Owners of small boats load them onto trailers alone, at the water's edge, often with wet hands. They need a hand-cranked strap winch that bolts to the trailer's winch post, draws the boat up by its bow eye and holds it when the crank is let go. It only pulls along the trailer and never lifts. The strap must also pull out freely by hand. One thumb must set the winch for this, and it must stay set while both hands carry the hook to the boat.

The post head is flat and about 90 mm wide, with three holes for M8 bolts put in from below. Two holes lie side by side, 35 mm apart, on the side away from the boat. The third is 56 mm nearer the boat and 6.5 mm to the right of their midline, seen looking towards the boat. Some heads end 13 mm behind the pair; others run on. Straps are of the 50 mm class, and owners replace them.

The winch lives outdoors in rain, splash and road salt. It is a cheap product, and 50,000 are made a year. The maker is a trailer-hardware firm with presses, machining, welding and plastics moulding. Its regular suppliers cover castings, forgings, headed and sintered parts, springs, extrusions, webbing, heat treatment, coatings and standard parts.

| Target | Value |
|---|---|
| Pull on the innermost wraps | at least 2.4 kN |
| Overload without breaking | 3.6 kN |
| Hand force at 2.4 kN | at most 120 N |
| Reach with three wraps left on | at least 4 m |
| Strap given back when the crank is let go | at most 10 mm |
| Height above the post head, crank aside | at most 140 mm |
| Width, slack strap aside | at most 270 mm |
| Circle swept by the crank | at most 400 mm |
| Mass with strap and hook | at most 2.2 kg |
| Life | 500 full pulls |

The designer's answer:

**What the pull asks for**

I size for 2.67 kN, a tenth above the brief, and for 4.0 kN as overload. The inner strap loop lies on a small sleeve beside an 18 mm hub, so the first full layer runs at a radius of 23.5 mm. The drum torque is 2.67 kN × 23.5 mm = 63 Nm, or 94 Nm at overload.

The strap leaves over the top of the drum, 88 mm above the post. At overload it tips the frame about its boat-side edge. The two far bolts, 73 mm from that edge, share 4.0 × 88 / 73 = 4.8 kN.

**How much gearing**

I allow 15% for friction and take a 160 mm crank. The gears have module 2.75.

| Ratio | Hand force at 2.4 kN | Result |
|---|---|---|
| Direct | 415 N | Far too heavy |
| 3 to 1 | 138 N | Needs a 184 mm crank, which fills the 400 mm circle |
| 4 to 1 | 104 N | Chosen |
| 5 to 1 | 83 N | Gear 143 mm across; over a 3 mm floor it stands 146 mm high |

The pair has 10 and 40 teeth. The pinion's profile is shifted outward by 0.3 module, because ten plain teeth would be badly undercut. The gear is 115 mm across and clears the floor by 4 mm. Its 4 mm thick teeth carry 63 Nm / 55 mm = 1.14 kN, about 270 MPa at the root (form factor 0.39). The pinion's ten teeth see at most about 520 MPa (form factor 0.2, which is for unshifted teeth), so both are case hardened.

**Holding the boat without a brake**

A load brake would also control lowering, but this winch never lifts, and a brake adds friction discs and a thread. A pawl is enough to hold the boat, though not to let it back safely; see the weak spots. A separate ratchet wheel would be one more hardened piece, so the pawl works on the pinion itself.

The pinion is 7.5 mm wide and the gear 4 mm. The 5 mm pawl fits within the same width, below the shaft. It takes 15.7 Nm / 12.9 mm = 1.2 kN. The beak lies on the teeth's line of action, so the load draws it in and the spring need not hold it.

The pawl's pivot is clamped to one cheek only. A 2 mm link ties its free end to the drive shaft.

**A pawl that stays where the thumb puts it**

A plain return spring would need a thumb on the lever all the time. This spring passes over centre at 28° of pawl travel, so it holds the pawl either in or out. Released, the lever rests on the floor's edge at 57° and hangs past the end of a short post head. On a longer head it rests on the plate at about 40°, still past centre.

**A drum for a flat strap**

The hub turns on a sleeve clamped between the cheeks by an M8 bolt. The sleeve is 83 mm long and the hub 82.2 mm, so tightening the bolt cannot pinch the drum. At 4.0 kN the hub alone sees 59 Nm / 444 mm³ = 133 MPa in bending.

Leaving out the plain flange's raised cross, the flanges' flats are 53 mm apart. On the gear side the rivet heads stand 2.4 mm into that width and the rim 3 mm, which leaves 50 mm for a strap that runs straight in. The fitted strap is therefore 48 mm wide, and 1 mm thick.

The gear flange's rim steps 3 mm towards the strap. A flat flange would run into the pinion; this one clears it by 1.75 mm.

**One folded frame**

Two plates on spacers would need more fastenings and would leave the bores to line up at assembly. A U of 3 mm sheet gives the cheeks and the floor in one piece, with the holes pierced after forming. A cross rib and a raised edge stiffen the floor.

**Turning the shaft**

The crank overhangs, so the bush on its side is larger: 15 mm bore and 15 mm long, against 12 mm and 10 mm. It also locates the shaft, between pinion and crank arm, with 0.5 mm of float. A clip just inboard of the small bush keeps the shaft in when the crank is off.

The crank sits on two flats under an M12 nut. At 40 Nm the nut clamps with 40 / (0.2 × 0.012) = 17 kN. With a friction of 0.15 the shaft's shoulder then carries 17 kN × 0.15 × 6.3 mm = 16 Nm, close to the 104 N × 160 mm = 16.6 Nm of a 2.4 kN pull. The flats take the rest.

The arm steps outward by 32 mm, so the grip starts 42 mm outside a 90 mm post head and knuckles pass it.

**Materials and processes at 50,000 a year**

| Pieces | Material | Process and what it asks |
|---|---|---|
| Frame | S355MC, 3 mm | Stamped and pressed; inner bends of 3 mm |
| Flanges | S355MC, 1.5 mm | Pressed; sloping walls, holes pierced last |
| Crank arm | S355MC, 5 mm | Stamped and offset; bends away from the holes |
| Hub; sleeves | S235; S355 tube | Sawn |
| Gear, pinion plates, pawl | 16MnCr5 | Blanked, case hardened; round roots, no welds |
| Link | S235 | Blanked |
| Drive shaft | 23MnB4 | Headed, flats milled; left soft for staking |
| Anchor pin | 23MnB4 | Headed and hardened |
| Pawl pivot and spacer, grip pin | C10C | Headed |
| Bushes | Sintered steel, oil-filled | Pressed, grooves turned |
| Pawl spring | Stainless 301, 1 mm wire | Coiled with both ends finished |
| Grip | UV-stabilised polypropylene | Moulded; draft inside |
| Hook | 42CrMo4 | Drop-forged, hardened, painted |

The steel parts in this table are zinc plated, except the bushes, the spring and the hook. The strap, bolts, lock nuts, crank washer, rivets, clips, rings and warning label are bought.

**Order of assembly**

1. Press the bushes into the cheeks and fit their rings. Stick the warning label on the right cheek while it is still free of grease.
2. Hold the pinion plates and link in a forked nest, pass the shaft through, stake it and fit its clip.
3. Hook the spring into the pawl, then fit pawl, pivot and spacer and bolt them through the link.
4. Weld the flanges to the hub in a jig, plate the drum, rivet on the gear, pin in the strap and wind it.
5. Grease the sleeve and put it in the hub, lower the drum into mesh and fit the axle bolt.
6. Put the grip on its pin, rivet the pin into the arm, then fit the arm, washer and nut.
7. Grease the teeth.

**Check against the brief**

| Target | Verdict |
|---|---|
| Pull 2.4 kN | Met by calculation on the first full layer: 120 N × 0.16 × 4 × 0.85 / 0.0235 = 2.8 kN; to be load-tested |
| Overload 3.6 kN | To be tested, on the innermost wraps. The hook sees 3.6 kN × 19 mm = 68 Nm; at the usual 900 MPa yield, 77 Nm would open it, and its surface yields sooner, so it may keep a slight set, as may the frame. If the test opens it, it needs a thicker section or a harder temper |
| Hand force 120 N | 104 N on the first full layer with the assumed friction, but 113 N with three wraps left on. Too close to call; to be measured, and the crank lengthened if need be |
| Reach 4 m | Met: 5 m of strap less under 0.5 m for three wraps |
| Give-back 10 mm | Met by calculation: about 40° of crank, or 8 mm on a full drum; to be tested |
| Height 140 mm | Met: 122 mm |
| Width 270 mm | Met: 241 mm |
| Crank circle 400 mm | Met: 349 mm |
| Mass 2.2 kg | Estimated at 1.9 kg; to be weighed |
| 500 pulls; salt and splash | To be tested |
| Post head and M8 bolts | Holes met: three slots 10 mm wide, at 35, 56 and 6.5 mm as asked; one nut doesn't fit yet |
| Strap pulls out by hand | Not shown: it turns gears and crank too; the pull must be measured |
| Cheap | Not costed; the forged hook is the piece to watch |

**Weak spots**

- The pull falls as the drum fills. The same drum torque gives 63 Nm / 45 mm = 1.4 kN on a full roll, and the overload torque of 94 Nm is reached there at 2.1 kN. The brief's 3.6 kN would make it 162 Nm. The buyer must say whether that applies to a full roll; if so, gears and pawl must grow.
- With the pawl out nothing slows the strap or the crank, and nothing stops the last three wraps running off. If the boat still pulls, or the pawl is forgotten, the crank spins and can break an arm. So a 45 mm square label on the right cheek, the lever's side, carries the warning that other winches without a brake carry: pawl in before winding; with it out, hold the crank until the strap is slack, then stand clear of it. The label only warns, and the crank arm can hide over half of it as it passes. This hazard stays open until a brake or an uncoupling crank is worked out.
- The 48 mm strap has 5 mm of side play between the flanges, so it can wander and rub on the rivet heads. A full 50 mm replacement has no play left at the gear side's rim and may rub there. The drum must be widened, or the buyer asked if 48 mm will do. Changing straps is untried: the anchor pin's head just grazes the cheek, so it should be made smaller.
- The right front mounting nut sits under the pawl's nut. An M8 washer and lock nut reach 13.8 mm above the post, but the pawl's nut comes down to 12.7 mm. A lower nut or a higher pivot is needed, and the bolts must be turned from below.
- The spring's ends can tilt in their eyes, which may halve its torque on the pawl. The estimate is still over twice what weight and friction need.
- The shaft is staked inside the frame, which needs that forked nest as an anvil.

design.py (build123d, millimetres) builds the pieces and their assembly, and ends with product, the parts list, where each made piece names the folder of its shop programs. Its other words: bodies: what moves as one, the first standing still; joins: how the copies of a body hold; joints: a tree, each at 0 in the pose drawn; holds_by: the pair that keeps a setting, or hand, or load; flexible: thin and springy; stops: copies that meet at the end of a range; couples: gears, screws, belts and cables; followers: pushed along until they touch; springs: their two ends; order: each copy with the way it comes from, and how far; show: about six seconds of the product at work; stands: false if it is held, hung or bolted down; mounted: what a wall, door or bench holds; in_place: wound, tied or threaded where it sits; carries: the load of its use; yearly: how many are made in a year; spec: the ratings, loads, sizes and flows of such a product; turn: leaves its place by turning.

FILE: design.py
from math import acos, atan2, cos, degrees, pi, radians, sin, tan

from build123d import *


# Frame. Pairs are (y, z); the shafts lie along x.
WIDTH, BASE_LENGTH, SHEET, BEND_R = 89, 86, 3, 3
OUTER, INNER = WIDTH / 2, WIDTH / 2 - SHEET
RIB_W, RIB_H, RIB_ANGLE = 17, 3, 35
RIBS = [(46, 66), (-5, 75)]  # y and length: the cross rib, and the one whose flank is the floor's raised front edge
SHAFT, PIVOT = (15, 53), (16.5, 18.5)
FRONT_R, REAR_R = 21.5, 12.5
FRONT_WAIST, REAR_WAIST, WAIST_R = (7.5, 10), (81, 11), 3
SLOT_W, SLOT_L, SLOT_X, SLOT_Y, SLOT_PITCH = 10, 14, -9.5, 13, 35  # for M8 bolts
REAR_SLOT = (-3, 69, 16)  # x, y and length
M6_HOLE, M8_HOLE = 6.2, 8.2
LABEL_W, LABEL_T, LABEL_CORNER, LABEL_AT = 45, 0.2, 3, (51, 32)  # the warning, on the right cheek between its bolts and the bush

# Gears: 4 to 1
MODULE, PRESSURE, BACKLASH, ROOT_R = 2.75, 20, 0.25, 0.8
PINION_TEETH, PINION_SHIFT, PINION_D = 10, 0.3, 34.4
GEAR_TEETH, GEAR_D, GEAR_T = 40, 115, 4
GEAR_BORE = 66
RATIO = GEAR_TEETH / PINION_TEETH
CENTRES, MESH_ANGLE = 69.4, 9.5  # a little close, as the pull takes up the bearings' play and opens the mesh
PLATES, PLATE_T, PINION_X, PINION_TURN = 3, 2.5, 26.75, -14
RIVETS, RIVET_D, RIVET_R, RIVET_HOLE = 6, 4, 42, 4.1

# Drum
FLANGE_T, FORM_R = 1.5, 1.5
PLAIN_X, PLAIN_D, PLAIN_DISH_R, PLAIN_DISH, PLAIN_TURN = -26.5, 109, 45.5, 3.5, 50
CROSS_R, CROSS_H, NOTCH_R, NOTCH_ANGLE, CROSS_CORNER = 43, 1.5, 22.5, 34, 4
HOLES_R, BIG_HOLE, SMALL_HOLE = 28, 8.5, 6.5
GEAR_X, GEAR_FLANGE_D, GEAR_DISH_R, GEAR_DISH = 28, 110, 46.5, 3
HUB_D, HUB_WALL, HUB_PLAY, NECK_R, NECK_H = 18, 2.8, 0.4, 10, 1.5
SLEEVE_D, SLEEVE_WALL, ANCHOR_SLEEVE_L = 12, 1.9, 48  # the axle's sleeve and the anchor's
ANCHOR_D, ANCHOR_HOLE, ANCHOR_R, ANCHOR_TURN = 6, 6.4, 17, PLAIN_TURN + 225
ANCHOR_HEAD_D, ANCHOR_HEAD_H, ANCHOR_TIP, ANCHOR_PLAY = 9, 2.5, 3, 0.75
ANCHOR_CLIP, CLIP_PLAY = dict(groove=5, d=11, t=0.7), 0.05  # DIN 6799 5

# Drive shaft and bushes
SHAFT_D, FLATS, SHAFT_LEFT, SHAFT_RIGHT, THREAD_L = 12, 8.5, -50, 74, 19  # M12 x 1.75
RUN, FLAT_PLAY, FLOAT = 0.1, 0.15, 0.25
SHAFT_PLAY = 0.2  # off both journals, which run as headed and plated in bushes that close when pressed in
JOURNAL_D = 15  # the pinion lies on one of its shoulders, the crank on the other
SEAT_D, SEAT_FLAT_R, SEAT_PLAY, STAKE_H = 14.2, 6.1, 0.05, 0.6  # the pinion's seat has a flat under every second tooth
SHAFT_CLIP, SHAFT_CLIP_PLAY = dict(groove=10, d=20, t=1.2), 0.5  # DIN 6799 10
PRESS, GROOVE_PLAY, SHEET_OVER = 0.06, 0.1, 0.3  # the rings' grooves allow for a thick sheet and its burr
SMALL_BUSH = dict(bore=SHAFT_D, seat=16, collar=19.5, collar_l=4, groove=15.2, ring=1, length=6)  # DIN 471 16 x 1
LARGE_BUSH = dict(bore=JOURNAL_D, seat=19, collar=22, collar_l=7, groove=18, ring=1.2, length=8)  # DIN 471 19 x 1.2

# Crank
CRANK_R, CRANK_TURN, ARM_W, ARM_T = 160, -10.5, 24, 5
OFFSET, OFFSET_AT, OFFSET_ANGLE, ARM_BEND_R = 32, 21, 24, 6
ARM_END, ARM_END_R, ARM_CORNER = 15, 30, 3
ARM_X = INNER + LARGE_BUSH["length"] + FLOAT
GRIP_L, GRIP_D, GRIP_WAIST, WAVES, GRIP_EDGE, GRIP_PLAY = 98, 28.5, 26, 4, 2, 0.5
GRIP_BORE, GRIP_FLOOR, GRIP_DRAFT = 21, 3.2, 0.5
PIN_D, PIN_HEAD_D, PIN_HEAD_H, PIN_SUNK, PIN_PLAY = 12, 23.5, 3.5, 5, 0.4
TAIL_D, TAIL_HOLE, SET_D, SET_H = 10, 10.1, 13.5, 2.5

# Pawl. Its outline is given as it stands, engaged.
PAWL_X, PAWL_T, PAWL_PLAY, PAWL_BORE_PLAY, PAWL_BOSS_R = 28, 5, 0.25, 0.2, 11
RELEASE = 57  # the lever lies on the floor's raised edge and hangs over the post's end; on a longer plate it lies at 40, and stays out too
BEAK_TURN = CRANK_TURN + 270  # the gap between two teeth when the pinion has turned back onto the beak
BEAK = [(13.5, -1.6), (17, -4.9), (15.2, -7.7), (13.5, -12.2)]  # along and across that gap: nose, notch, ledge and throat
NOSE_R, NOTCH_FILLET = 1, 0.6
LEVER = [(-1.5, 44), (-4, 42.5), (-25.5, 38), (-28, 30.5), (-4.5, 27)]
PIVOT_D, SHOULDER_D, SPACER_D = 9, 12, 14  # pivot and shoulder
LINK_X, LINK_T, LINK_W, LINK_FOOT, LINK_CORNER, LINK_HOLE = 15, 2, 19, 8, 4, 12.2

# Pawl spring. It pushes its two eyes apart and passes over centre, so it holds the pawl in or out.
WIRE, WIRE_BEND_R, SPRING_TAIL, TAIL_TURN, TAIL_PLAY = 1, 2, 12, -40, 0.3  # the tail runs down the pawl's face to its underside
PAWL_EYE_D, PAWL_EYE_R, PAWL_EYE_TURN = 4.5, 18, 134  # wide enough to hook the finished tail through
FRAME_EYE_D, FRAME_EYE_R, DEAD_CENTRE = 1.5, 10, 28
COIL_R, COILS, COIL_PITCH, LEG_ANGLE, SPRING_X, PRELOAD = 4, 4, 1.05, 72, 35.3, 45  # 10.5 N between its eyes, 13 N at dead centre

STRAP_W, STRAP_T, STRAP_X, ROLL_R, ROLL_TURNS, LEAVE_ANGLE = 48, 1, -26, 42.5, 18, 100
STRAP_EDGES = [  # left and right edge of the slack end, from the roll to the sewn lap's end
    ((-26, 98, 109), (22, 100, 105.5)), ((-25, 121, 106), (21, 123, 89)), ((-31, 141, 98), (10, 140, 70)),
    ((-39, 148, 89), (-9, 145, 50)), ((-50, 142, 83), (-29, 137, 36)), ((-67, 118, 83), (-48, 119, 37)),
    ((-81, 97, 84), (-65, 103, 37)), ((-90, 73, 81), (-79, 90, 35)), ((-93, 52, 77), (-91, 75, 33)),
    ((-90, 29, 68), (-100, 54, 26)), ((-80, 12, 53), (-105, 27, 18))]
LAP_FROM, LAP_STEP, STITCH_ROWS, STITCH_W, STITCH_H = 6, 1.2, 8, 0.8, 0.25
LOOP_EDGES = [  # round the hook's eye, where the strap is gathered, and back
    ((-71, -3, 34), (-107, 4, 16)), ((-69, -13, 19), (-106.5, -12.5, 12.5)), ((-73.5, -21, 11), (-100.5, -21, 10.5)),
    ((-74, -24, 5.5), (-99, -24, 5.5)), ((-73.5, -20.5, 1.5), (-99.5, -20.5, 1.5)), ((-71, -11, 1), (-102, -11, 1)),
    ((-70, 0, 2), (-102, 1, 1.5)), ((-70, 5, 14), (-103, 10, 4)), ((-73, 6, 33), (-105, 19, 11))]
HOOK_D, HOOK_TIP_R, HOOK_AT, HOOK_TURN = 8, 2.5, (-42.7, -55.4, 5.5), -6.5
HOOK_PATH = [(13, 17.5, 165), (9, 28, 56), (28, 15.5, -260)]  # straight, bend radius, bend angle
EYE_END_D, EYE_BLEND = 7.5, 1  # the eye's end is one with the shank


def polar(r, angle, about=(0, 0)):
    return Vector(about) + Vector(r, 0).rotate(Axis.Z, angle)


AXLE = tuple(polar(CENTRES, MESH_ANGLE, SHAFT))[:2]
PAWL_EYE = polar(PAWL_EYE_R, PAWL_EYE_TURN, PIVOT)
FRAME_EYE = polar(FRAME_EYE_R, PAWL_EYE_TURN + DEAD_CENTRE, PIVOT)
LINK = Vector(SHAFT) - Vector(PIVOT)
LINK_TURN = degrees(atan2(LINK.Y, LINK.X))
ANCHOR_X = PLAIN_X - FLANGE_T - CROSS_H
ANCHOR_GRIP = GEAR_X + ANCHOR_PLAY - ANCHOR_X
JOURNAL_X = PINION_X + PLATES * PLATE_T
SHAFT_CLIP_X = SMALL_BUSH["length"] - OUTER + SHAFT_CLIP_PLAY
LOOP_R = HUB_D / 2 + STRAP_T + SLEEVE_D / 2  # the wraps press the anchor's sleeve onto the hub, so they do not bend its pin
UP = (Align.CENTER, Align.CENTER, Align.MIN)


def tube(d, bore, length):
    with BuildPart() as part:
        Cylinder(d / 2, length, align=UP)
        Hole(bore / 2)
    return part.part


def turned(profile):
    """A solid about z from (r, z) corners."""
    with BuildPart() as part:
        with BuildSketch(Plane.XZ):
            Polygon(*profile, align=None)
        revolve(axis=Axis.Z)
    return part.part


def corners(sketch, *points):
    return [sketch.vertices().sort_by_distance(point)[0] for point in points]


def clip_groove(clip):
    return tube(clip["d"], clip["groove"], clip["t"] + CLIP_PLAY)


def seat_flats(play=0, turn=0):
    return RegularPolygon(SEAT_FLAT_R + play / 2, PINION_TEETH // 2, major_radius=False, rotation=turn, mode=Mode.PRIVATE)


def cheek_outline():
    bend_top = BEND_R + SHEET
    with BuildSketch() as cheek:
        with BuildLine():
            front = PointArcTangentLine(FRONT_WAIST, CenterArc(SHAFT, FRONT_R, 0, 360, mode=Mode.PRIVATE), Side.LEFT)
            rear = PointArcTangentLine(REAR_WAIST, CenterArc(AXLE, REAR_R, 0, 360, mode=Mode.PRIVATE), Side.RIGHT)
            up = MESH_ANGLE + degrees(acos((FRONT_R - REAR_R) / CENTRES))
            top = Line(polar(FRONT_R, up, SHAFT), polar(REAR_R, up, AXLE))
            RadiusArc(front @ 1, top @ 0, FRONT_R)
            RadiusArc(top @ 1, rear @ 1, REAR_R)
            Polyline(FRONT_WAIST, (0, bend_top), (0, 0), (BASE_LENGTH, 0), (BASE_LENGTH, bend_top), REAR_WAIST)
        make_face()
        fillet(corners(cheek, FRONT_WAIST, REAR_WAIST), WAIST_R)
    return cheek.sketch


SLOTS = [(SLOT_X - SLOT_PITCH / 2, SLOT_Y, SLOT_L), (SLOT_X + SLOT_PITCH / 2, SLOT_Y, SLOT_L), REAR_SLOT]
CHEEK_HOLES = [(-1, AXLE, M8_HOLE), (1, AXLE, M8_HOLE), (1, PIVOT, M6_HOLE), (1, tuple(FRAME_EYE)[:2], FRAME_EYE_D),
               (-1, SHAFT, SMALL_BUSH["seat"]), (1, SHAFT, LARGE_BUSH["seat"])]
CHEEK_TOP = AXLE[1] + 2 * REAR_R


def rib(layer, y, length):
    """All that lies under the floor's lower (layer 0) or upper (layer 1) face, at a rib."""
    lift = layer * SHEET
    wider = 2 * lift * tan(radians(RIB_ANGLE / 2))
    with BuildPart() as form:
        with Locations((0, y, lift - SHEET)):
            Box(2 * WIDTH, 2 * RIB_W, SHEET, align=UP)
        with BuildSketch(Plane.XY.offset(lift)), Locations((0, y)):
            SlotOverall(length + wider, RIB_W + wider)
        extrude(amount=RIB_H, taper=90 - RIB_ANGLE)
        fillet(form.faces().sort_by()[-1].edges(), BEND_R + lift)
        fillet(form.faces().filter_by(Axis.Z).sort_by()[1].inner_wires()[0].edges(), BEND_R + SHEET - lift)
    return form.part


def channel(layer):
    """The room within the ribbed U's outer (layer 0) or inner (layer 1) face."""
    lift, ribs = layer * SHEET, [rib(layer, y, length) for y, length in RIBS]
    with BuildPart() as form:
        with Locations((0, 0, lift)):
            Box(WIDTH - 2 * lift, 4 * BASE_LENGTH, CHEEK_TOP, align=UP)
        fillet(form.edges().filter_by(Axis.Y).group_by()[0], BEND_R + SHEET - lift)
        add(ribs, mode=Mode.SUBTRACT)
    return form.part


def make_frame():
    outer, inner, cheek = channel(0), channel(1), cheek_outline()
    with BuildPart() as frame:
        with BuildSketch(Plane.YZ):
            add(cheek)
        extrude(amount=WIDTH, both=True)
        add(outer, mode=Mode.INTERSECT)
        add(inner, mode=Mode.SUBTRACT)
        with BuildSketch():
            for x, y, length in SLOTS:
                with Locations((x, y)):
                    SlotOverall(length, SLOT_W, rotation=90)
        extrude(amount=SHEET, mode=Mode.SUBTRACT)
        for side, centre, d in CHEEK_HOLES:
            with Locations(Plane.YZ.offset(side * OUTER)), Locations(centre):
                Cylinder(d / 2, 3 * SHEET, mode=Mode.SUBTRACT)
    return frame.part


def gear_outline(teeth, shift, tip_d):
    """Involute teeth with round roots; one tooth points along x."""
    pitch_r, alpha = MODULE * teeth / 2, radians(PRESSURE)
    base_r, root_r = pitch_r * cos(alpha), pitch_r - (1.25 - shift) * MODULE
    half = (MODULE * (pi / 2 + 2 * shift * tan(alpha)) - BACKLASH) / (2 * pitch_r) + tan(alpha) - alpha
    radii = [base_r + (tip_d / 2 - base_r) * (k / 5) ** 1.5 for k in range(6)]
    flank = [(r, degrees(half - tan(acos(base_r / r)) + acos(base_r / r))) for r in radii]
    gap = 180 / teeth - degrees(half)
    with BuildSketch() as gear:
        with BuildLine():
            for k in range(teeth):
                at = k * 360 / teeth
                rise = Spline(*[polar(r, at - a) for r, a in flank])
                fall = Spline(*[polar(r, at + a) for r, a in flank])
                ThreePointArc(rise @ 1, polar(tip_d / 2, at), fall @ 1)
                middle = at + 180 / teeth
                feet = polar(base_r, middle - gap), polar(base_r, middle + gap)
                if base_r - root_r > ROOT_R:
                    FilletPolyline(feet[0], polar(root_r, middle - gap), polar(root_r, middle + gap), feet[1], radius=ROOT_R)
                else:
                    ThreePointArc(feet[0], polar(root_r - ROOT_R / 2, middle), feet[1])
        make_face()
    return gear.sketch


def make_pinion_plate():
    teeth, hole = gear_outline(PINION_TEETH, PINION_SHIFT, PINION_D), Circle((SEAT_D + SEAT_PLAY) / 2) & seat_flats(SEAT_PLAY)
    with BuildPart() as plate:
        with BuildSketch():
            add(teeth)
            add(hole, mode=Mode.SUBTRACT)
        extrude(amount=PLATE_T)
    return plate.part


# A gap of the gear faces the pinion's tooth.
GEAR_TURN = MESH_ANGLE + 180 + 180 / GEAR_TEETH - (PINION_TURN - MESH_ANGLE) / RATIO


def make_drum_gear():
    teeth = gear_outline(GEAR_TEETH, 0, GEAR_D)
    with BuildPart() as gear:
        with BuildSketch():
            add(teeth)
            Circle(GEAR_BORE / 2, mode=Mode.SUBTRACT)
            with PolarLocations(RIVET_R, RIVETS):
                Circle(RIVET_HOLE / 2, mode=Mode.SUBTRACT)
        extrude(amount=GEAR_T)
    return gear.part


def flange_form(d, dish_r, dish, layer):
    """All that lies under a flange's inner (layer 0) or outer (layer 1) face; the wall slopes at 45 degrees."""
    lift, side = layer * FLANGE_T, 1 if dish > 0 else -1
    foot = (dish_r - side * lift * tan(pi / 8), lift)
    crest = (foot[0] + abs(dish), lift + dish)
    with BuildPart() as form:
        with BuildSketch(Plane.XZ) as section:
            Polygon((0, -10), (d / 2, -10), (d / 2, crest[1]), crest, foot, (0, lift), align=None)
            inner, outer = (foot, crest) if (dish > 0) == bool(layer) else (crest, foot)
            fillet(corners(section, inner), FORM_R)
            fillet(corners(section, outer), FORM_R + FLANGE_T)
        revolve(axis=Axis.Z)
    return form.part


def cross_outline():
    """Four arms with a notch between each two."""
    with BuildSketch() as notch:
        Polygon((0, 0), polar(2 * CROSS_R, NOTCH_ANGLE / 2), polar(2 * CROSS_R, -NOTCH_ANGLE / 2), align=None)
        Circle(NOTCH_R, mode=Mode.SUBTRACT)
    with BuildSketch() as cross:
        Circle(CROSS_R)
        with PolarLocations(0, 4):
            add(notch.sketch, mode=Mode.SUBTRACT)
        fillet(cross.vertices(), CROSS_CORNER)
    return cross.sketch


def plain_form(d, layer):
    dish, cross = flange_form(d, PLAIN_DISH_R, PLAIN_DISH, layer), cross_outline()
    lift = layer * FLANGE_T
    with BuildPart() as form:
        with BuildSketch(Plane.XY.offset(lift)):
            add(cross)
            if not layer:
                offset(amount=-FLANGE_T * tan(pi / 8))
        extrude(amount=CROSS_H, taper=45)
        with Locations((0, 0, lift + CROSS_H)):
            neck = NECK_R + lift * tan(pi / 8)
            Cone(neck + NECK_H, neck, NECK_H, align=UP)
        add(dish)
    return form.part


def gear_form(d, layer):
    return flange_form(d, GEAR_DISH_R, -GEAR_DISH, layer)


PLAIN_HOLES = [((0, 0), HUB_D + RUN), (polar(ANCHOR_R, PLAIN_TURN - ANCHOR_TURN), ANCHOR_HOLE), (polar(HOLES_R, 0), SMALL_HOLE),
               *[(polar(HOLES_R, 45 + 90 * k), BIG_HOLE) for k in range(4)]]
GEAR_FLANGE_HOLES = [((0, 0), HUB_D + RUN), (polar(ANCHOR_R, ANCHOR_TURN - GEAR_TURN), ANCHOR_HOLE),
                     *[(polar(RIVET_R, k * 360 / RIVETS), RIVET_HOLE) for k in range(RIVETS)]]


def flange(form, d, holes):
    outer, inner = form(d, 1), form(d + 2, 0)
    with BuildPart() as part:
        add(outer)
        add(inner, mode=Mode.SUBTRACT)
        for centre, hole in holes:
            with Locations(centre):
                Hole(hole / 2)
    return part.part


def make_plain_flange():
    return flange(plain_form, PLAIN_D, PLAIN_HOLES)


def make_gear_flange():
    return flange(gear_form, GEAR_FLANGE_D, GEAR_FLANGE_HOLES)


def make_hub():
    return tube(HUB_D, HUB_D - 2 * HUB_WALL, 2 * (INNER - HUB_PLAY))


def anchor_profile():
    r, head, tip = ANCHOR_D / 2, ANCHOR_HEAD_D / 2, ANCHOR_GRIP + ANCHOR_TIP
    return [(0, -ANCHOR_HEAD_H), (head - 0.5, -ANCHOR_HEAD_H), (head, 0.5 - ANCHOR_HEAD_H), (head, 0), (r, 0), (r, tip - 0.5), (r - 0.5, tip), (0, tip)]


def make_anchor_pin():
    body, groove = turned(anchor_profile()), clip_groove(ANCHOR_CLIP)
    with BuildPart() as pin:
        add(body)
        with Locations((0, 0, ANCHOR_GRIP)):
            add(groove, mode=Mode.SUBTRACT)
    return pin.part


def make_axle_sleeve():
    return tube(SLEEVE_D, SLEEVE_D - 2 * SLEEVE_WALL, 2 * INNER)


def make_anchor_sleeve():
    return tube(SLEEVE_D, SLEEVE_D - 2 * SLEEVE_WALL, ANCHOR_SLEEVE_L)


def shaft_profile(seat_x):
    """Drawn with z as the product's x. The pinion's seat begins at seat_x."""
    r, seat, journal, end = (SHAFT_D - SHAFT_PLAY) / 2, SEAT_D / 2, (JOURNAL_D - SHAFT_PLAY) / 2, SHAFT_D / 2
    return [(0, SHAFT_LEFT), (r - 1, SHAFT_LEFT), (r, SHAFT_LEFT + 1), (r, seat_x), (seat, seat_x), (seat, JOURNAL_X),
            (journal, JOURNAL_X), (journal, ARM_X), (end, ARM_X), (end, SHAFT_RIGHT - 1.2), (end - 1.2, SHAFT_RIGHT), (0, SHAFT_RIGHT)]


def make_drive_shaft(blank_x=None):
    """The seat's end is staked into a collar over the pinion; in the blank its flats run on to blank_x."""
    body, groove = turned(shaft_profile(blank_x or PINION_X - STAKE_H)), clip_groove(SHAFT_CLIP)
    flats = seat_flats(turn=PINION_TURN - CRANK_TURN)
    with BuildPart() as shaft:
        add(body)
        with BuildSketch(Plane.XY.offset(JOURNAL_X)):
            Circle(JOURNAL_D)
            add(flats, mode=Mode.SUBTRACT)
        extrude(amount=(blank_x or PINION_X) - JOURNAL_X, mode=Mode.SUBTRACT)
        with Locations((0, 0, SHAFT_CLIP_X)):
            add(groove, mode=Mode.SUBTRACT)
        with Locations((0, 0, ARM_X)), GridLocations(0, FLATS + SHAFT_D, 1, 2):
            Box(SHAFT_D, SHAFT_D, SHAFT_RIGHT, align=UP, mode=Mode.SUBTRACT)
    return shaft.part


GROOVE_Z = SHEET + SHEET_OVER


def bush_profile(bore, seat, collar, collar_l, groove, ring, length):
    """The collar bears on the cheek at z = 0. The nose slips through the hole, and a taper leads the seat in."""
    r, nose, far = (seat + PRESS) / 2, (seat - RUN) / 2, GROOVE_Z + ring + GROOVE_PLAY
    return [(bore / 2, -collar_l), (collar / 2, -collar_l), (collar / 2, 0), (r, 0), (r, SHEET - SHEET_OVER), (nose, GROOVE_Z), (groove / 2, GROOVE_Z),
            (groove / 2, far), (nose, far), (nose, length - 0.5), (nose - 0.5, length), (bore / 2, length)]


def make_small_bush():
    return turned(bush_profile(**SMALL_BUSH))


def make_large_bush():
    return turned(bush_profile(**LARGE_BUSH))


def make_circlip(bush):
    r = bush["groove"] / 2
    with BuildPart() as clip:
        with BuildSketch():
            with Locations((-0.5, 0)):
                Circle(r + 1.8)
            with Locations((r + 1.6, 0)):
                RectangleRounded(4, 8.6, 1.5)
            Circle(r, mode=Mode.SUBTRACT)
            Rectangle(2 * r, 1.2, align=(Align.MIN, Align.CENTER), mode=Mode.SUBTRACT)
            with Locations((r + 1.7, 2.4), (r + 1.7, -2.4)):
                Circle(0.85, mode=Mode.SUBTRACT)
        extrude(amount=bush["ring"])
    return clip.part

def arm_outline(length):
    """The arm from above, with its holes so far apart."""
    with BuildSketch() as hole:
        Circle((SHAFT_D + RUN) / 2)
        Rectangle(2 * SHAFT_D, FLATS + FLAT_PLAY, mode=Mode.INTERSECT)
    with BuildSketch() as arm:
        SlotCenterToCenter(2 * length, ARM_W)
        with Locations((ARM_END_R - ARM_END, 0)):
            end = Circle(ARM_END_R, mode=Mode.PRIVATE)
        add(end + Rectangle(2 * length, ARM_W, align=(Align.MIN, Align.CENTER), mode=Mode.PRIVATE), mode=Mode.INTERSECT)
        fillet([v for v in arm.vertices() if v.X < 0 and abs(v.Y) > 1], ARM_CORNER)
        add(hole.sketch, mode=Mode.SUBTRACT)
        with Locations((length, 0)):
            Circle(TAIL_HOLE / 2, mode=Mode.SUBTRACT)
    return arm.sketch


def make_crank_arm():
    outline, low, high = arm_outline(CRANK_R), ARM_T / 2, ARM_T / 2 + OFFSET
    with BuildPart() as arm:
        with BuildSketch(Plane.XZ):
            with BuildLine():
                FilletPolyline((-ARM_W, low), (OFFSET_AT, low), (OFFSET_AT + OFFSET / tan(radians(OFFSET_ANGLE)), high),
                               (CRANK_R + ARM_W, high), radius=ARM_BEND_R + ARM_T / 2)
                offset(amount=ARM_T / 2)
            make_face()
        extrude(amount=ARM_W, both=True)
        extrude(outline, amount=2 * OFFSET, both=True, mode=Mode.INTERSECT)
    return arm.part


def grip_outside():
    step = (GRIP_L - 2 * GRIP_EDGE) / (2 * WAVES)
    crests = [((GRIP_WAIST if k % 2 else GRIP_D) / 2, GRIP_EDGE + k * step) for k in range(2 * WAVES + 1)]
    end_r = GRIP_D / 2 - GRIP_EDGE
    with BuildPart() as body:
        with BuildSketch(Plane.XZ):
            with BuildLine():
                Spline(*crests, tangents=((0, 1), (0, 1)))
                RadiusArc((end_r, 0), crests[0], -GRIP_EDGE)
                RadiusArc(crests[-1], (end_r, GRIP_L), -GRIP_EDGE)
                Polyline((end_r, GRIP_L), (0, GRIP_L), (0, 0), (end_r, 0))
            make_face()
        revolve(axis=Axis.Z)
    return body.part


def grip_core():
    """The room inside: the pin's shank runs in the floor, its head in the mouth."""
    slope, seat = tan(radians(GRIP_DRAFT)), GRIP_L - PIN_SUNK
    shank, head = (PIN_D + PIN_PLAY) / 2, (PIN_HEAD_D + PIN_PLAY) / 2
    floor = (GRIP_BORE / 2 - slope * (seat - GRIP_FLOOR), GRIP_FLOOR)
    with BuildPart() as core:
        with BuildSketch(Plane.XZ) as section:
            Polygon((0, 0), (shank, 0), (shank + slope * GRIP_FLOOR, GRIP_FLOOR), floor, (GRIP_BORE / 2, seat), (head, seat),
                    (head + slope * (PIN_SUNK + 1), GRIP_L + 1), (0, GRIP_L + 1), align=None)
            fillet(corners(section, floor), GRIP_FLOOR / 3)
        revolve(axis=Axis.Z)
    return core.part


def make_grip():
    body, core = grip_outside(), grip_core()
    with BuildPart() as grip:
        add(body)
        add(core, mode=Mode.SUBTRACT)
    return grip.part


def pin_profile(tail):
    """The shoulder bears on the arm at z = 0."""
    neck = GRIP_L - PIN_SUNK + 2 * GRIP_PLAY
    return [*tail, (TAIL_D / 2, 0), (PIN_D / 2, 0), (PIN_D / 2, neck), (PIN_HEAD_D / 2, neck),
            (PIN_HEAD_D / 2, neck + PIN_HEAD_H - 0.5), (PIN_HEAD_D / 2 - 0.5, neck + PIN_HEAD_H), (0, neck + PIN_HEAD_H)]


def make_grip_pin():
    return turned(pin_profile([(0, -ARM_T - SET_H), (SET_D / 2 - 1, -ARM_T - SET_H), (SET_D / 2, -ARM_T), (TAIL_D / 2, -ARM_T)]))


def make_pawl():
    """Drawn about its pivot. The beak lies on the teeth's line of action, so a tooth draws it in from 9 of its 13 degrees of lift down, until the ledge meets the tooth's tip."""
    beak = [Vector(SHAFT) + Vector(p).rotate(Axis.Z, BEAK_TURN) - Vector(PIVOT) for p in BEAK]
    lever = [Vector(p) - Vector(PIVOT) for p in LEVER]
    with BuildPart() as pawl:
        with BuildSketch() as outline:
            with BuildLine():
                boss = CenterArc((0, 0), PAWL_BOSS_R, 0, 360, mode=Mode.PRIVATE)
                under, back = PointArcTangentLine(lever[-1], boss, Side.RIGHT), PointArcTangentLine(beak[0], boss, Side.LEFT)
                ThreePointArc(under @ 1, polar(PAWL_BOSS_R, -45), back @ 1)
                Polyline(*beak, *lever)
            make_face()
            fillet(corners(outline, beak[0], lever[0]), NOSE_R)
            fillet(corners(outline, beak[1]), NOTCH_FILLET)
            fillet(corners(outline, *lever[2:4]), 1.5)
            fillet(corners(outline, *beak[2:], lever[1], lever[4]), 4)
            Circle((PIVOT_D + PAWL_BORE_PLAY) / 2, mode=Mode.SUBTRACT)
            with Locations(PAWL_EYE - Vector(PIVOT)):
                Circle(PAWL_EYE_D / 2, mode=Mode.SUBTRACT)
        extrude(amount=PAWL_T)
    return pawl.part


def pivot_profile():
    journal, length = PAWL_T + 2 * PAWL_PLAY, INNER - PAWL_X + PAWL_PLAY
    return [(M6_HOLE / 2, 0), (PIVOT_D / 2, 0), (PIVOT_D / 2, journal), (SHOULDER_D / 2, journal), (SHOULDER_D / 2, length), (M6_HOLE / 2, length)]


def make_pawl_pivot():
    return turned(pivot_profile())


SPACER_L = PAWL_X - PAWL_PLAY - LINK_X - LINK_T


def make_pawl_spacer():
    return tube(SPACER_D, M6_HOLE, SPACER_L)


def make_link():
    """Braces the pawl's bolt to the drive shaft."""
    with BuildPart() as link:
        with BuildSketch() as outline:
            with Locations((-LINK_FOOT, 0)):
                Rectangle(LINK.length + LINK_FOOT, LINK_W, align=(Align.MIN, Align.CENTER))
            fillet(outline.vertices().group_by(Axis.X)[0], LINK_CORNER)
            Circle(M6_HOLE / 2, mode=Mode.SUBTRACT)
            with Locations((LINK.length, 0)):
                Circle(LINK_W / 2)
                Circle(LINK_HOLE / 2, mode=Mode.SUBTRACT)
        extrude(amount=LINK_T)
    return link.part


PUSH = (PAWL_EYE - FRAME_EYE).normalized()
PAWL_END, FRAME_END = PAWL_EYE + PUSH * (PAWL_EYE_D - WIRE) / 2, FRAME_EYE - PUSH * (FRAME_EYE_D - WIRE) / 2
SPAN = FRAME_END - PAWL_END
SPAN_TURN = degrees(atan2(SPAN.Y, SPAN.X))
COIL_TURN = 360 * COILS + 2 * LEG_ANGLE
COIL_RISE = COIL_PITCH * COIL_TURN / 360
LEG = (SPAN.length / 2 - COIL_R * sin(radians(LEG_ANGLE))) / cos(radians(LEG_ANGLE))
TAIL_X, STUB_X = PAWL_X - TAIL_PLAY - WIRE / 2, OUTER + 1


def spring_path():
    """The end in the pawl is the origin, x points to the end in the cheek, and z is the product's x."""
    face, low, high, eye = Vector(0, 0, TAIL_X), Vector(0, 0, SPRING_X), Vector(0, 0, SPRING_X + COIL_RISE), Vector(SPAN.length, 0)
    centre = polar(COIL_R, LEG_ANGLE - 90, polar(LEG, LEG_ANGLE)) + low
    coil = Location(centre, LEG_ANGLE + 90) * Helix(COIL_PITCH, COIL_RISE, COIL_R, lefthand=True)
    with BuildLine() as path:
        hook = FilletPolyline(polar(SPRING_TAIL, TAIL_TURN) + face, face, low, polar(LEG / 2, LEG_ANGLE) + low, radius=WIRE_BEND_R)
        Spline(hook @ 1, coil @ 0, tangents=(hook % 1, coil % 0))
        add(coil)
        stub = FilletPolyline(polar(LEG / 2, 180 - LEG_ANGLE, eye) + high, eye + high, eye + Vector(0, 0, STUB_X), radius=WIRE_BEND_R)
        Spline(coil @ 1, stub @ 0, tangents=(coil % 1, stub % 0))
    return path.wire()


def make_pawl_spring():
    path = spring_path()
    with BuildPart() as spring:
        with BuildSketch(Plane(path @ 0, z_dir=path % 0)):
            Circle(WIRE / 2)
        sweep(path=path)
    return spring.part


def make_hook():
    """From the tip round the bowl and the eye, which closes into the shank."""
    with BuildPart() as hook:
        with BuildLine():
            end, way = Vector(0, 0), Vector(1, 0)
            for straight, radius, angle in HOOK_PATH:
                bend = JernArc(Line(end, end + way * straight) @ 1, way, radius, angle)
                end, way = bend @ 1, bend % 1
        with BuildSketch(Plane.YZ):
            Circle(HOOK_D / 2)
        sweep()
        fillet(hook.faces().sort_by_distance((0, 0, 0))[0].edges(), HOOK_TIP_R)
        closing = radius * tan(radians(180 - abs(angle) / 2))
        with Locations(Plane(end, x_dir=(0, 0, 1), z_dir=way)):
            Cone(HOOK_D / 2, EYE_END_D / 2, closing, align=UP)
        fillet(hook.edges().filter_by(GeomType.BSPLINE), EYE_BLEND)
    return hook.part


def make_strap_roll():
    """The inner loop on the anchor's sleeve, which lies on x, the wrap round the hub, and the layers over them."""
    core = LOOP_R + SLEEVE_D / 2  # the first layers, which lie egg-shaped on hub and sleeve, are left out
    pitch = (ROLL_R - STRAP_T - core) / ROLL_TURNS
    with BuildPart() as roll:
        with BuildSketch():
            with BuildLine():
                for k in range(2 * ROLL_TURNS):
                    CenterArc((pitch / 2 * (k % 2), 0), core + (STRAP_T + k * pitch) / 2, 180 * k, -180)
                offset(amount=STRAP_T / 2)
            make_face()
            Circle(HUB_D / 2 + STRAP_T)
            Circle(HUB_D / 2, mode=Mode.SUBTRACT)
            with Locations((LOOP_R, 0)):
                Circle(SLEEVE_D / 2 + 0.8 * STRAP_T)
                Circle(SLEEVE_D / 2, mode=Mode.SUBTRACT)
        extrude(amount=STRAP_W)
    return roll.part


def strap_sections():
    """A plane and a width at each row of the slack end, and halfway between rows."""
    leave = polar(ROLL_R + STRAP_T / 2, LEAVE_ANGLE, AXLE)
    rows = [((STRAP_X, leave.X, leave.Y), (STRAP_X + STRAP_W, leave.X, leave.Y)), *STRAP_EDGES, *LOOP_EDGES, STRAP_EDGES[-1]]
    edges = []
    for edge in zip(*rows):
        p = [Vector(point) for point in edge]
        p = [2 * p[0] - p[1], *p, 2 * p[-1] - p[-2]]
        edges.append([q for a, b, c, d in zip(p, p[1:], p[2:], p[3:]) for q in (b, (9 * (b + c) - a - d) / 16)] + [p[-2]])
    middles = [(a + b) / 2 for a, b in zip(*edges)]
    ways = [Vector(0, leave.Y - AXLE[1], AXLE[0] - leave.X), *[c - a for a, c in zip(middles, middles[2:])]]
    return [(Plane(middle, b - a, way - way.project_to_line(b - a)), (b - a).length) for a, b, middle, way in zip(*edges, middles, ways)]


def lap_section(width):
    """Two layers, with the stitch rows standing out on both sides."""
    pitch = (width + 2) / (STITCH_ROWS + 1)
    rows = [(k - (STITCH_ROWS - 1) / 2) * pitch for k in range(STITCH_ROWS)]
    side = [(-width / 2, 0), *[p for x in rows for p in ((x - STITCH_W, 0), (x, STITCH_H), (x + STITCH_W, 0))], (width / 2, 0)]
    return [(x, -STRAP_T / 2 - h) for x, h in side] + [(x, STRAP_T / 2 + LAP_STEP + h) for x, h in side[::-1]]


def make_strap_end():
    """The last wrap, the slack end, its stitched lap and its loop, where they lie."""
    sections, first, last = strap_sections(), 2 * LAP_FROM, 2 * len(STRAP_EDGES)
    plane, width = sections[last]
    closing = Plane(plane.origin + plane.y_dir * LAP_STEP, plane.x_dir, -plane.z_dir), width
    with BuildPart() as strap:
        for run in (sections[:first + 1], sections[last:last + 7], sections[last + 6:last + 11], [*sections[last + 10:], closing]):
            loft([plane * Face.make_rect(width, STRAP_T) for plane, width in run])
        loft([plane * Face(Wire.make_polygon(lap_section(width))) for plane, width in sections[first:last + 1]])
        with BuildSketch(Plane.YZ.offset(STRAP_X)), Locations(AXLE):
            Circle(ROLL_R + STRAP_T)
            Circle(ROLL_R, mode=Mode.SUBTRACT)
            Polygon((0, 0), *[polar(2 * ROLL_R, LEAVE_ANGLE - a) for a in (90, 45, 0)], align=None, mode=Mode.SUBTRACT)
        extrude(amount=STRAP_W)
    return strap.part


def hexagon(flats, height):
    with BuildPart() as part:
        with BuildSketch():
            RegularPolygon(flats / 2, 6, major_radius=False)
        extrude(amount=height)
        bevel = 0.06 * flats
        add(turned([(0, 0), (flats / 2, 0), (0.6 * flats, 1.3 * bevel), (0.6 * flats, height - 1.3 * bevel), (flats / 2, height), (0, height)]), mode=Mode.INTERSECT)
    return part.part


def make_bolt(d, length, flats, head):
    shank = turned([(0, -length), (d / 2 - 0.6, -length), (d / 2, 0.6 - length), (d / 2, 0), (0, 0)])
    return hexagon(flats, head) + shank


def make_locknut(d, flats, height, overall):
    crown = turned([(0, height), (0.47 * flats, height), (0.4 * flats, overall), (0, overall)])
    return hexagon(flats, height) + crown - Cylinder(d / 2, 3 * overall)


def make_e_clip(groove, d, t):
    with BuildPart() as clip:
        with BuildSketch():
            Circle(d / 2)
            Circle(groove / 2, mode=Mode.SUBTRACT)
            Rectangle(d, 0.82 * groove, align=(Align.MIN, Align.CENTER), mode=Mode.SUBTRACT)
        extrude(amount=t)
    return clip.part


def make_rivet():
    grip = GEAR_T + FLANGE_T
    with BuildPart() as rivet:
        with BuildSketch(Plane.XZ):
            with BuildLine():
                TangentArc((0, 2.4), (3.5, 0), tangent=(1, 0))
                TangentArc((0, -grip - 2.4), (3.5, -grip), tangent=(1, 0))
                Polyline((3.5, 0), (RIVET_D / 2, 0), (RIVET_D / 2, -grip), (3.5, -grip))
                Line((0, 2.4), (0, -grip - 2.4))
            make_face()
        revolve(axis=Axis.Z)
    return rivet.part


def make_warning_label():
    with BuildPart() as label:
        with BuildSketch():
            RectangleRounded(LABEL_W, LABEL_W, LABEL_CORNER)
        extrude(amount=LABEL_T)
    return label.part


def at(x, centre, turn=0, leftward=False):
    """A place on a line along x; the piece's z points right, or left."""
    return Plane.YZ.location * Location(Vector(centre) + Vector(0, 0, x), turn) * Rot(180 * leftward, 0, 0)


GRIP_AT = polar(CRANK_R, CRANK_TURN, SHAFT)
GRIP_X = ARM_X + OFFSET + ARM_T
ANCHOR = polar(ANCHOR_R, ANCHOR_TURN, AXLE)

if __name__ == "__main__":
    plate, rivet = make_pinion_plate(), make_rivet()
    assembly = Compound(children=[
        Location() * make_frame(),  # Frame-1
        at(-OUTER, SHAFT) * make_small_bush(),  # Small bush-1
        at(INNER, SHAFT) * make_large_bush(),  # Large bush-1
        at(GROOVE_Z - OUTER, SHAFT, -90) * make_circlip(SMALL_BUSH),  # Small circlip-1
        at(GROOVE_Z + INNER, SHAFT, -45) * make_circlip(LARGE_BUSH),  # Large circlip-1
        at(-INNER, AXLE) * make_axle_sleeve(),  # Axle sleeve-1
        at(OUTER, AXLE) * make_bolt(8, 100, 13, 5.3),  # Axle bolt-1
        at(-OUTER, AXLE, 40, True) * make_locknut(8, 13, 6.8, 9.2),  # Axle nut-1
        at(HUB_PLAY - INNER, AXLE) * make_hub(),  # Hub-1
        at(PLAIN_X, AXLE, PLAIN_TURN, True) * make_plain_flange(),  # Plain flange-1
        at(GEAR_X - FLANGE_T, AXLE, GEAR_TURN) * make_gear_flange(),  # Gear flange-1
        at(GEAR_X, AXLE, GEAR_TURN) * make_drum_gear(),  # Drum gear-1
        *[at(GEAR_X + GEAR_T, polar(RIVET_R, GEAR_TURN + k * 360 / RIVETS, AXLE)) * rivet for k in range(RIVETS)],  # Rivet
        at(STRAP_X, polar(LOOP_R, ANCHOR_TURN, AXLE)) * make_anchor_sleeve(),  # Anchor sleeve-1
        at(ANCHOR_X, ANCHOR) * make_anchor_pin(),  # Anchor pin-1
        at(ANCHOR_X + ANCHOR_GRIP, ANCHOR, ANCHOR_TURN + 180) * make_e_clip(**ANCHOR_CLIP),  # Anchor clip-1
        at(STRAP_X, AXLE, ANCHOR_TURN) * make_strap_roll(),  # Strap roll-1
        Location() * make_strap_end(),  # Strap end-1
        Location(HOOK_AT, HOOK_TURN) * make_hook(),  # Hook-1
        at(0, SHAFT, CRANK_TURN) * make_drive_shaft(),  # Drive shaft-1
        *[at(PINION_X + k * PLATE_T, SHAFT, PINION_TURN) * plate for k in range(PLATES)],  # Pinion plate
        at(SHAFT_CLIP_X, SHAFT, -60) * make_e_clip(**SHAFT_CLIP),  # Shaft clip-1
        at(ARM_X, SHAFT, CRANK_TURN) * make_crank_arm(),  # Crank arm-1
        at(ARM_X + ARM_T, SHAFT) * tube(24, 13, 2.5),  # Crank washer-1
        at(ARM_X + ARM_T + 2.5, SHAFT, 50) * make_locknut(12, 18, 10.8, 14.4),  # Crank nut-1
        at(GRIP_X, GRIP_AT) * make_grip_pin(),  # Grip pin-1
        at(GRIP_X + GRIP_PLAY, GRIP_AT) * make_grip(),  # Grip-1
        at(PAWL_X, PIVOT) * make_pawl(),  # Pawl-1
        at(PAWL_X - PAWL_PLAY, PIVOT) * make_pawl_pivot(),  # Pawl pivot-1
        at(LINK_X + LINK_T, PIVOT) * make_pawl_spacer(),  # Pawl spacer-1
        at(LINK_X, PIVOT, LINK_TURN) * make_link(),  # Link-1
        at(OUTER, PIVOT) * make_bolt(6, 45, 10, 4),  # Pawl bolt-1
        at(LINK_X, PIVOT, 25, True) * make_locknut(6, 10, 5.2, 7),  # Pawl nut-1
        at(0, PAWL_END, SPAN_TURN) * make_pawl_spring(),  # Pawl spring-1
        at(OUTER, LABEL_AT) * make_warning_label(),  # Warning label-1
    ])

ZINC = "zinc steel"
made = lambda folder, material, finish=ZINC, **more: {"folder": folder, "material": material, "finish": finish, **more}
STRAP = {"bought": "polyester winch strap, 48 mm x 5 m, with a sewn loop at each end", "finish": "#ff5a14 fabric", "material": "fabric"}
point = lambda x, p: [x, *tuple(p)[:2]]
DRUM = ["Hub-1", "Plain flange-1", "Gear flange-1", "Drum gear-1", *[f"Rivet-{k + 1}" for k in range(RIVETS)],
        "Anchor sleeve-1", "Anchor pin-1", "Anchor clip-1", "Strap roll-1"]
PINION = [f"Pinion plate-{k + 1}" for k in range(PLATES)]
RATED, FIRST_LAYER_R = 2670, LOOP_R + SLEEVE_D / 2 + 1.5 * STRAP_T  # 272 kg on the first layer: 98 N at the grip, before friction
LEFT, RIGHT = [-1, 0, 0], [1, 0, 0]
SWING = 235  # the spring's tail goes point first through the pawl's eye, and the spring is swung flat in this direction
HOOKING = {"at": point(PAWL_X + WIRE_BEND_R, polar(PAWL_EYE_D, SWING, PAWL_END)), "axis": point(0, polar(1, SWING + 90)), "angle": 65}

product = {
    "name": "Hand strap winch",
    "yearly": 50000,

    "pieces": {
        "Frame": made("frame", "structural steel S355"),  # S355MC, the cold-forming grade, for its tight bends
        "Small bush": made("small_bush", "sintered steel", "grey steel"),
        "Large bush": made("large_bush", "sintered steel", "grey steel"),
        "Axle sleeve": made("axle_sleeve", "structural steel S355"),
        "Hub": made("hub", "mild steel S235"),
        "Anchor sleeve": made("anchor_sleeve", "structural steel S355"),
        "Anchor pin": made("anchor_pin", "bolt steel 23MnB4"),
        "Plain flange": made("plain_flange", "structural steel S355"),  # S355MC
        "Gear flange": made("gear_flange", "structural steel S355"),  # S355MC
        "Drum gear": made("drum_gear", "case-hardening steel 16MnCr5"),
        "Drive shaft": made("drive_shaft", "bolt steel 23MnB4", set=True, threads=[{"male": True, "d": SHAFT_D, "pitch": 1.75, "from": [0, 0, SHAFT_RIGHT], "to": [0, 0, SHAFT_RIGHT - THREAD_L]}]),
        "Pinion plate": made("pinion_plate", "case-hardening steel 16MnCr5"),
        "Crank arm": made("crank_arm", "structural steel S355"),  # S355MC
        "Grip pin": made("grip_pin", "cold-heading steel C10C", set=True),
        "Grip": made("grip", "PP", "#17603a plastic"),  # a UV-stabilised grade
        "Pawl": made("pawl", "case-hardening steel 16MnCr5"),
        "Pawl pivot": made("pawl_pivot", "cold-heading steel C10C"),
        "Pawl spacer": made("pawl_spacer", "cold-heading steel C10C"),
        "Link": made("link", "mild steel S235"),
        "Pawl spring": made("pawl_spring", "stainless spring steel 301", "stainless steel", flexible=True),
        "Hook": made("hook", "alloy steel 42CrMo4", "black paint"),  # drop-forged, as the rod bender can't close an eye into its shank
        "Strap roll": {**STRAP, "grams": 170},  # roll and end are one strap
        "Strap end": {**STRAP, "grams": 30},
        "Small circlip": {"bought": "circlip DIN 471 16 x 1", "material": "spring steel", "finish": "blackened steel", "flexible": True},
        "Large circlip": {"bought": "circlip DIN 471 19 x 1.2", "material": "spring steel", "finish": "blackened steel", "flexible": True},

        "Axle bolt": {"bought": "hexagon bolt ISO 4014 M8x100, class 8.8", "material": "bolt steel 23MnB4", "finish": ZINC,
                      "threads": [{"male": True, "d": 8, "pitch": 1.25, "from": [0, 0, -78], "to": [0, 0, -100]}]},
        "Axle nut": {"bought": "ISO7040 M8", "finish": ZINC},
        "Anchor clip": {"bought": "DIN6799 5", "finish": "blackened steel"},
        "Shaft clip": {"bought": "DIN6799 10", "finish": "blackened steel"},
        "Pawl bolt": {"bought": "ISO4017 M6x45", "finish": ZINC},
        "Pawl nut": {"bought": "ISO7040 M6", "finish": ZINC},
        "Crank washer": {"bought": "ISO7089 M12", "finish": ZINC},
        "Crank nut": {"bought": "ISO7040 M12", "finish": ZINC},
        "Rivet": {"bought": "RIVET 4x5.5", "finish": ZINC},
        "Warning label": {"bought": "printed polyester label, 45 mm square, self-adhesive, for outdoor use", "finish": "#ffc400 plastic", "material": "plastic", "grams": 0.6},
    },
    "bodies": {
        "frame": ["Frame-1"],
        "crank": ["Drive shaft-1", *PINION, "Shaft clip-1", "Crank arm-1", "Crank washer-1", "Crank nut-1", "Grip pin-1"],
        "grip": ["Grip-1"],
        "drum": DRUM,
        "pawl": ["Pawl-1"],
    },
    "joins": [
        ["Small bush-1", "Frame-1", "press"], ["Large bush-1", "Frame-1", "press"],
        ["Small circlip-1", "Small bush-1", "snap"], ["Large circlip-1", "Large bush-1", "snap"],
        ["Plain flange-1", "Hub-1", "weld"], ["Gear flange-1", "Hub-1", "weld"],  # in a jig that squares and spaces the flanges; MIG fillets on the outer sides, not drawn
        ["Grip pin-1", "Crank arm-1", "stake"], ["Drive shaft-1", "Pinion plate-1", "stake"],
        ["Strap end-1", "Hook-1", "tie"],  # the webbing is wrapped round the eye and sewn to itself
        ["Anchor clip-1", "Anchor pin-1", "snap"], ["Shaft clip-1", "Drive shaft-1", "snap"],
        ["Warning label-1", "Frame-1", "glue"],
    ],
    "joints": [
        {"name": "crank", "type": "hinge", "on": "frame", "moves": "crank", "at": point(0, SHAFT), "axis": LEFT, "holds_by": ["Pawl-1", "Pinion plate-2"]},  # one way only
        {"name": "drum", "type": "hinge", "on": "frame", "moves": "drum", "at": point(0, AXLE), "axis": RIGHT},  # the strap's length ends its turns
        {"name": "grip", "type": "hinge", "on": "crank", "moves": "grip", "at": point(GRIP_X, GRIP_AT), "axis": RIGHT},
        {"name": "pawl", "type": "hinge", "on": "frame", "moves": "pawl", "at": point(PAWL_X, PIVOT), "axis": RIGHT, "range": [0, RELEASE]},
    ],
    "stops": [{"joint": "pawl", "at": RELEASE, "between": ["Pawl-1", "Frame-1"]}],
    "couples": [{"follows": "drum", "drive": "crank", "ratio": 1 / RATIO, "between": ["Drum gear-1", "Pinion plate-2"]}],
    "followers": [{"joint": "pawl", "between": ["Pawl-1", "Pinion plate-2"], "toward": -1}],  # past dead centre the spring holds it out
    "springs": [{"copy": "Pawl spring-1", "from": ["frame", point(OUTER - SHEET / 2, FRAME_END)], "to": ["pawl", point(PAWL_X + PAWL_T / 2, PAWL_END)]}],
    "order": [
        {"put": ["Frame-1"]},
        {"put": ["Small bush-1", "Large bush-1"], "from": LEFT, "travel": 15},
        {"put": ["Small circlip-1", "Large circlip-1"], "from": RIGHT, "travel": 15},
        {"put": ["Warning label-1"], "from": RIGHT, "travel": 15},
        {"group": "pinion", "steps": [{"put": [name], "from": RIGHT, "travel": 10} for name in PINION]},
        {"put": ["@pinion", "Link-1"], "from": [0, 0, 1], "travel": 80},  # in a forked nest, which is the anvil for staking the shaft
        {"put": ["Drive shaft-1"], "from": RIGHT, "travel": 105},
        {"put": ["Shaft clip-1"], "from": point(0, polar(1, 120)), "travel": 18},
        {"group": "pawl", "steps": [
            {"put": ["Pawl-1"]},
            {"put": ["Pawl spring-1"], "turn": HOOKING, "path": [[20, 4, 8]]},
            {"put": ["Pawl pivot-1"], "from": RIGHT, "travel": 20}]},
        {"put": ["@pawl"], "path": [[-8, 0, 0], [0, -8, 0], [0, -30, 18]]},
        {"put": ["Pawl spacer-1"], "from": [0, -1, 0], "travel": 30},
        {"put": ["Pawl bolt-1"], "from": RIGHT, "travel": 50},
        {"put": ["Pawl nut-1"], "from": LEFT, "travel": 20},
        {"group": "drum", "steps": [
            {"put": ["Hub-1"]},
            {"put": ["Plain flange-1"], "from": LEFT, "travel": 25},
            {"put": ["Gear flange-1"], "from": RIGHT, "travel": 25},
            {"put": ["Drum gear-1"], "from": RIGHT, "travel": 25},
            {"put": [f"Rivet-{k + 1}" for k in range(RIVETS)], "from": RIGHT, "travel": 15},
            {"put": ["Anchor sleeve-1"], "from": point(0, polar(1, ANCHOR_TURN)), "travel": 55},  # with the strap's inner loop on it
            {"put": ["Anchor pin-1"], "from": LEFT, "travel": 65},
            {"put": ["Anchor clip-1"], "from": point(0, polar(1, ANCHOR_TURN)), "travel": 9},
            {"put": ["Hook-1"], "from": LEFT, "travel": 40},  # it comes sewn into the strap
            {"put": ["Strap roll-1", "Strap end-1"], "in_place": "wound"},
            {"put": ["Axle sleeve-1"], "from": RIGHT, "travel": 90}]},
        {"put": ["@drum"], "path": [[0, 5.5, 1], [0, 0, 130]]},
        {"put": ["Axle bolt-1"], "from": RIGHT, "travel": 105},
        {"put": ["Axle nut-1"], "from": LEFT, "travel": 15},
        {"group": "handle", "steps": [{"put": ["Grip pin-1"]}, {"put": ["Grip-1"], "from": LEFT, "travel": 110}, {"put": ["Crank arm-1"], "from": LEFT, "travel": 15}]},
        {"put": ["@handle"], "from": RIGHT, "travel": 30},
        {"put": ["Crank washer-1"], "from": RIGHT, "travel": 25},
        {"put": ["Crank nut-1"], "from": RIGHT, "travel": 20},
    ],
    "show": [
        {"move": {"crank": 1080, "grip": 1080}, "seconds": 4, "steady": True},
        {"move": {"pawl": RELEASE}, "seconds": 0.5},
        {"move": {"crank": 720, "grip": 720, "pawl": RELEASE}, "seconds": 1.2},
        {"move": {"pawl": 0}, "seconds": 0.5},
    ],
    "stands": False, "mounted": ["Frame-1"],  # flat on a post, by three M8 bolts from below, with washers and nuts on the floor; the crank overhangs it
    "carries": [{"on": ["Hub-1"], "newtons": RATED, "way": [0, 1, 0]}],  # the axle's share; the loads below add the strap's height over it and its torque
    "spec": {
        "work": [{"drive": "crank", "by": "arm", "out": "drum", "travel": 360 / RATIO, "newtons": RATED * FIRST_LAYER_R}],
        "loads": [{"on": "Hub-1", "newtons": RATED, "way": [0, 1, 0], "at": point(STRAP_X + STRAP_W / 2, polar(FIRST_LAYER_R, 90, AXLE))},
                  {"joint": "drum", "newton_metres": RATED * FIRST_LAYER_R / 1000}],
    },
}
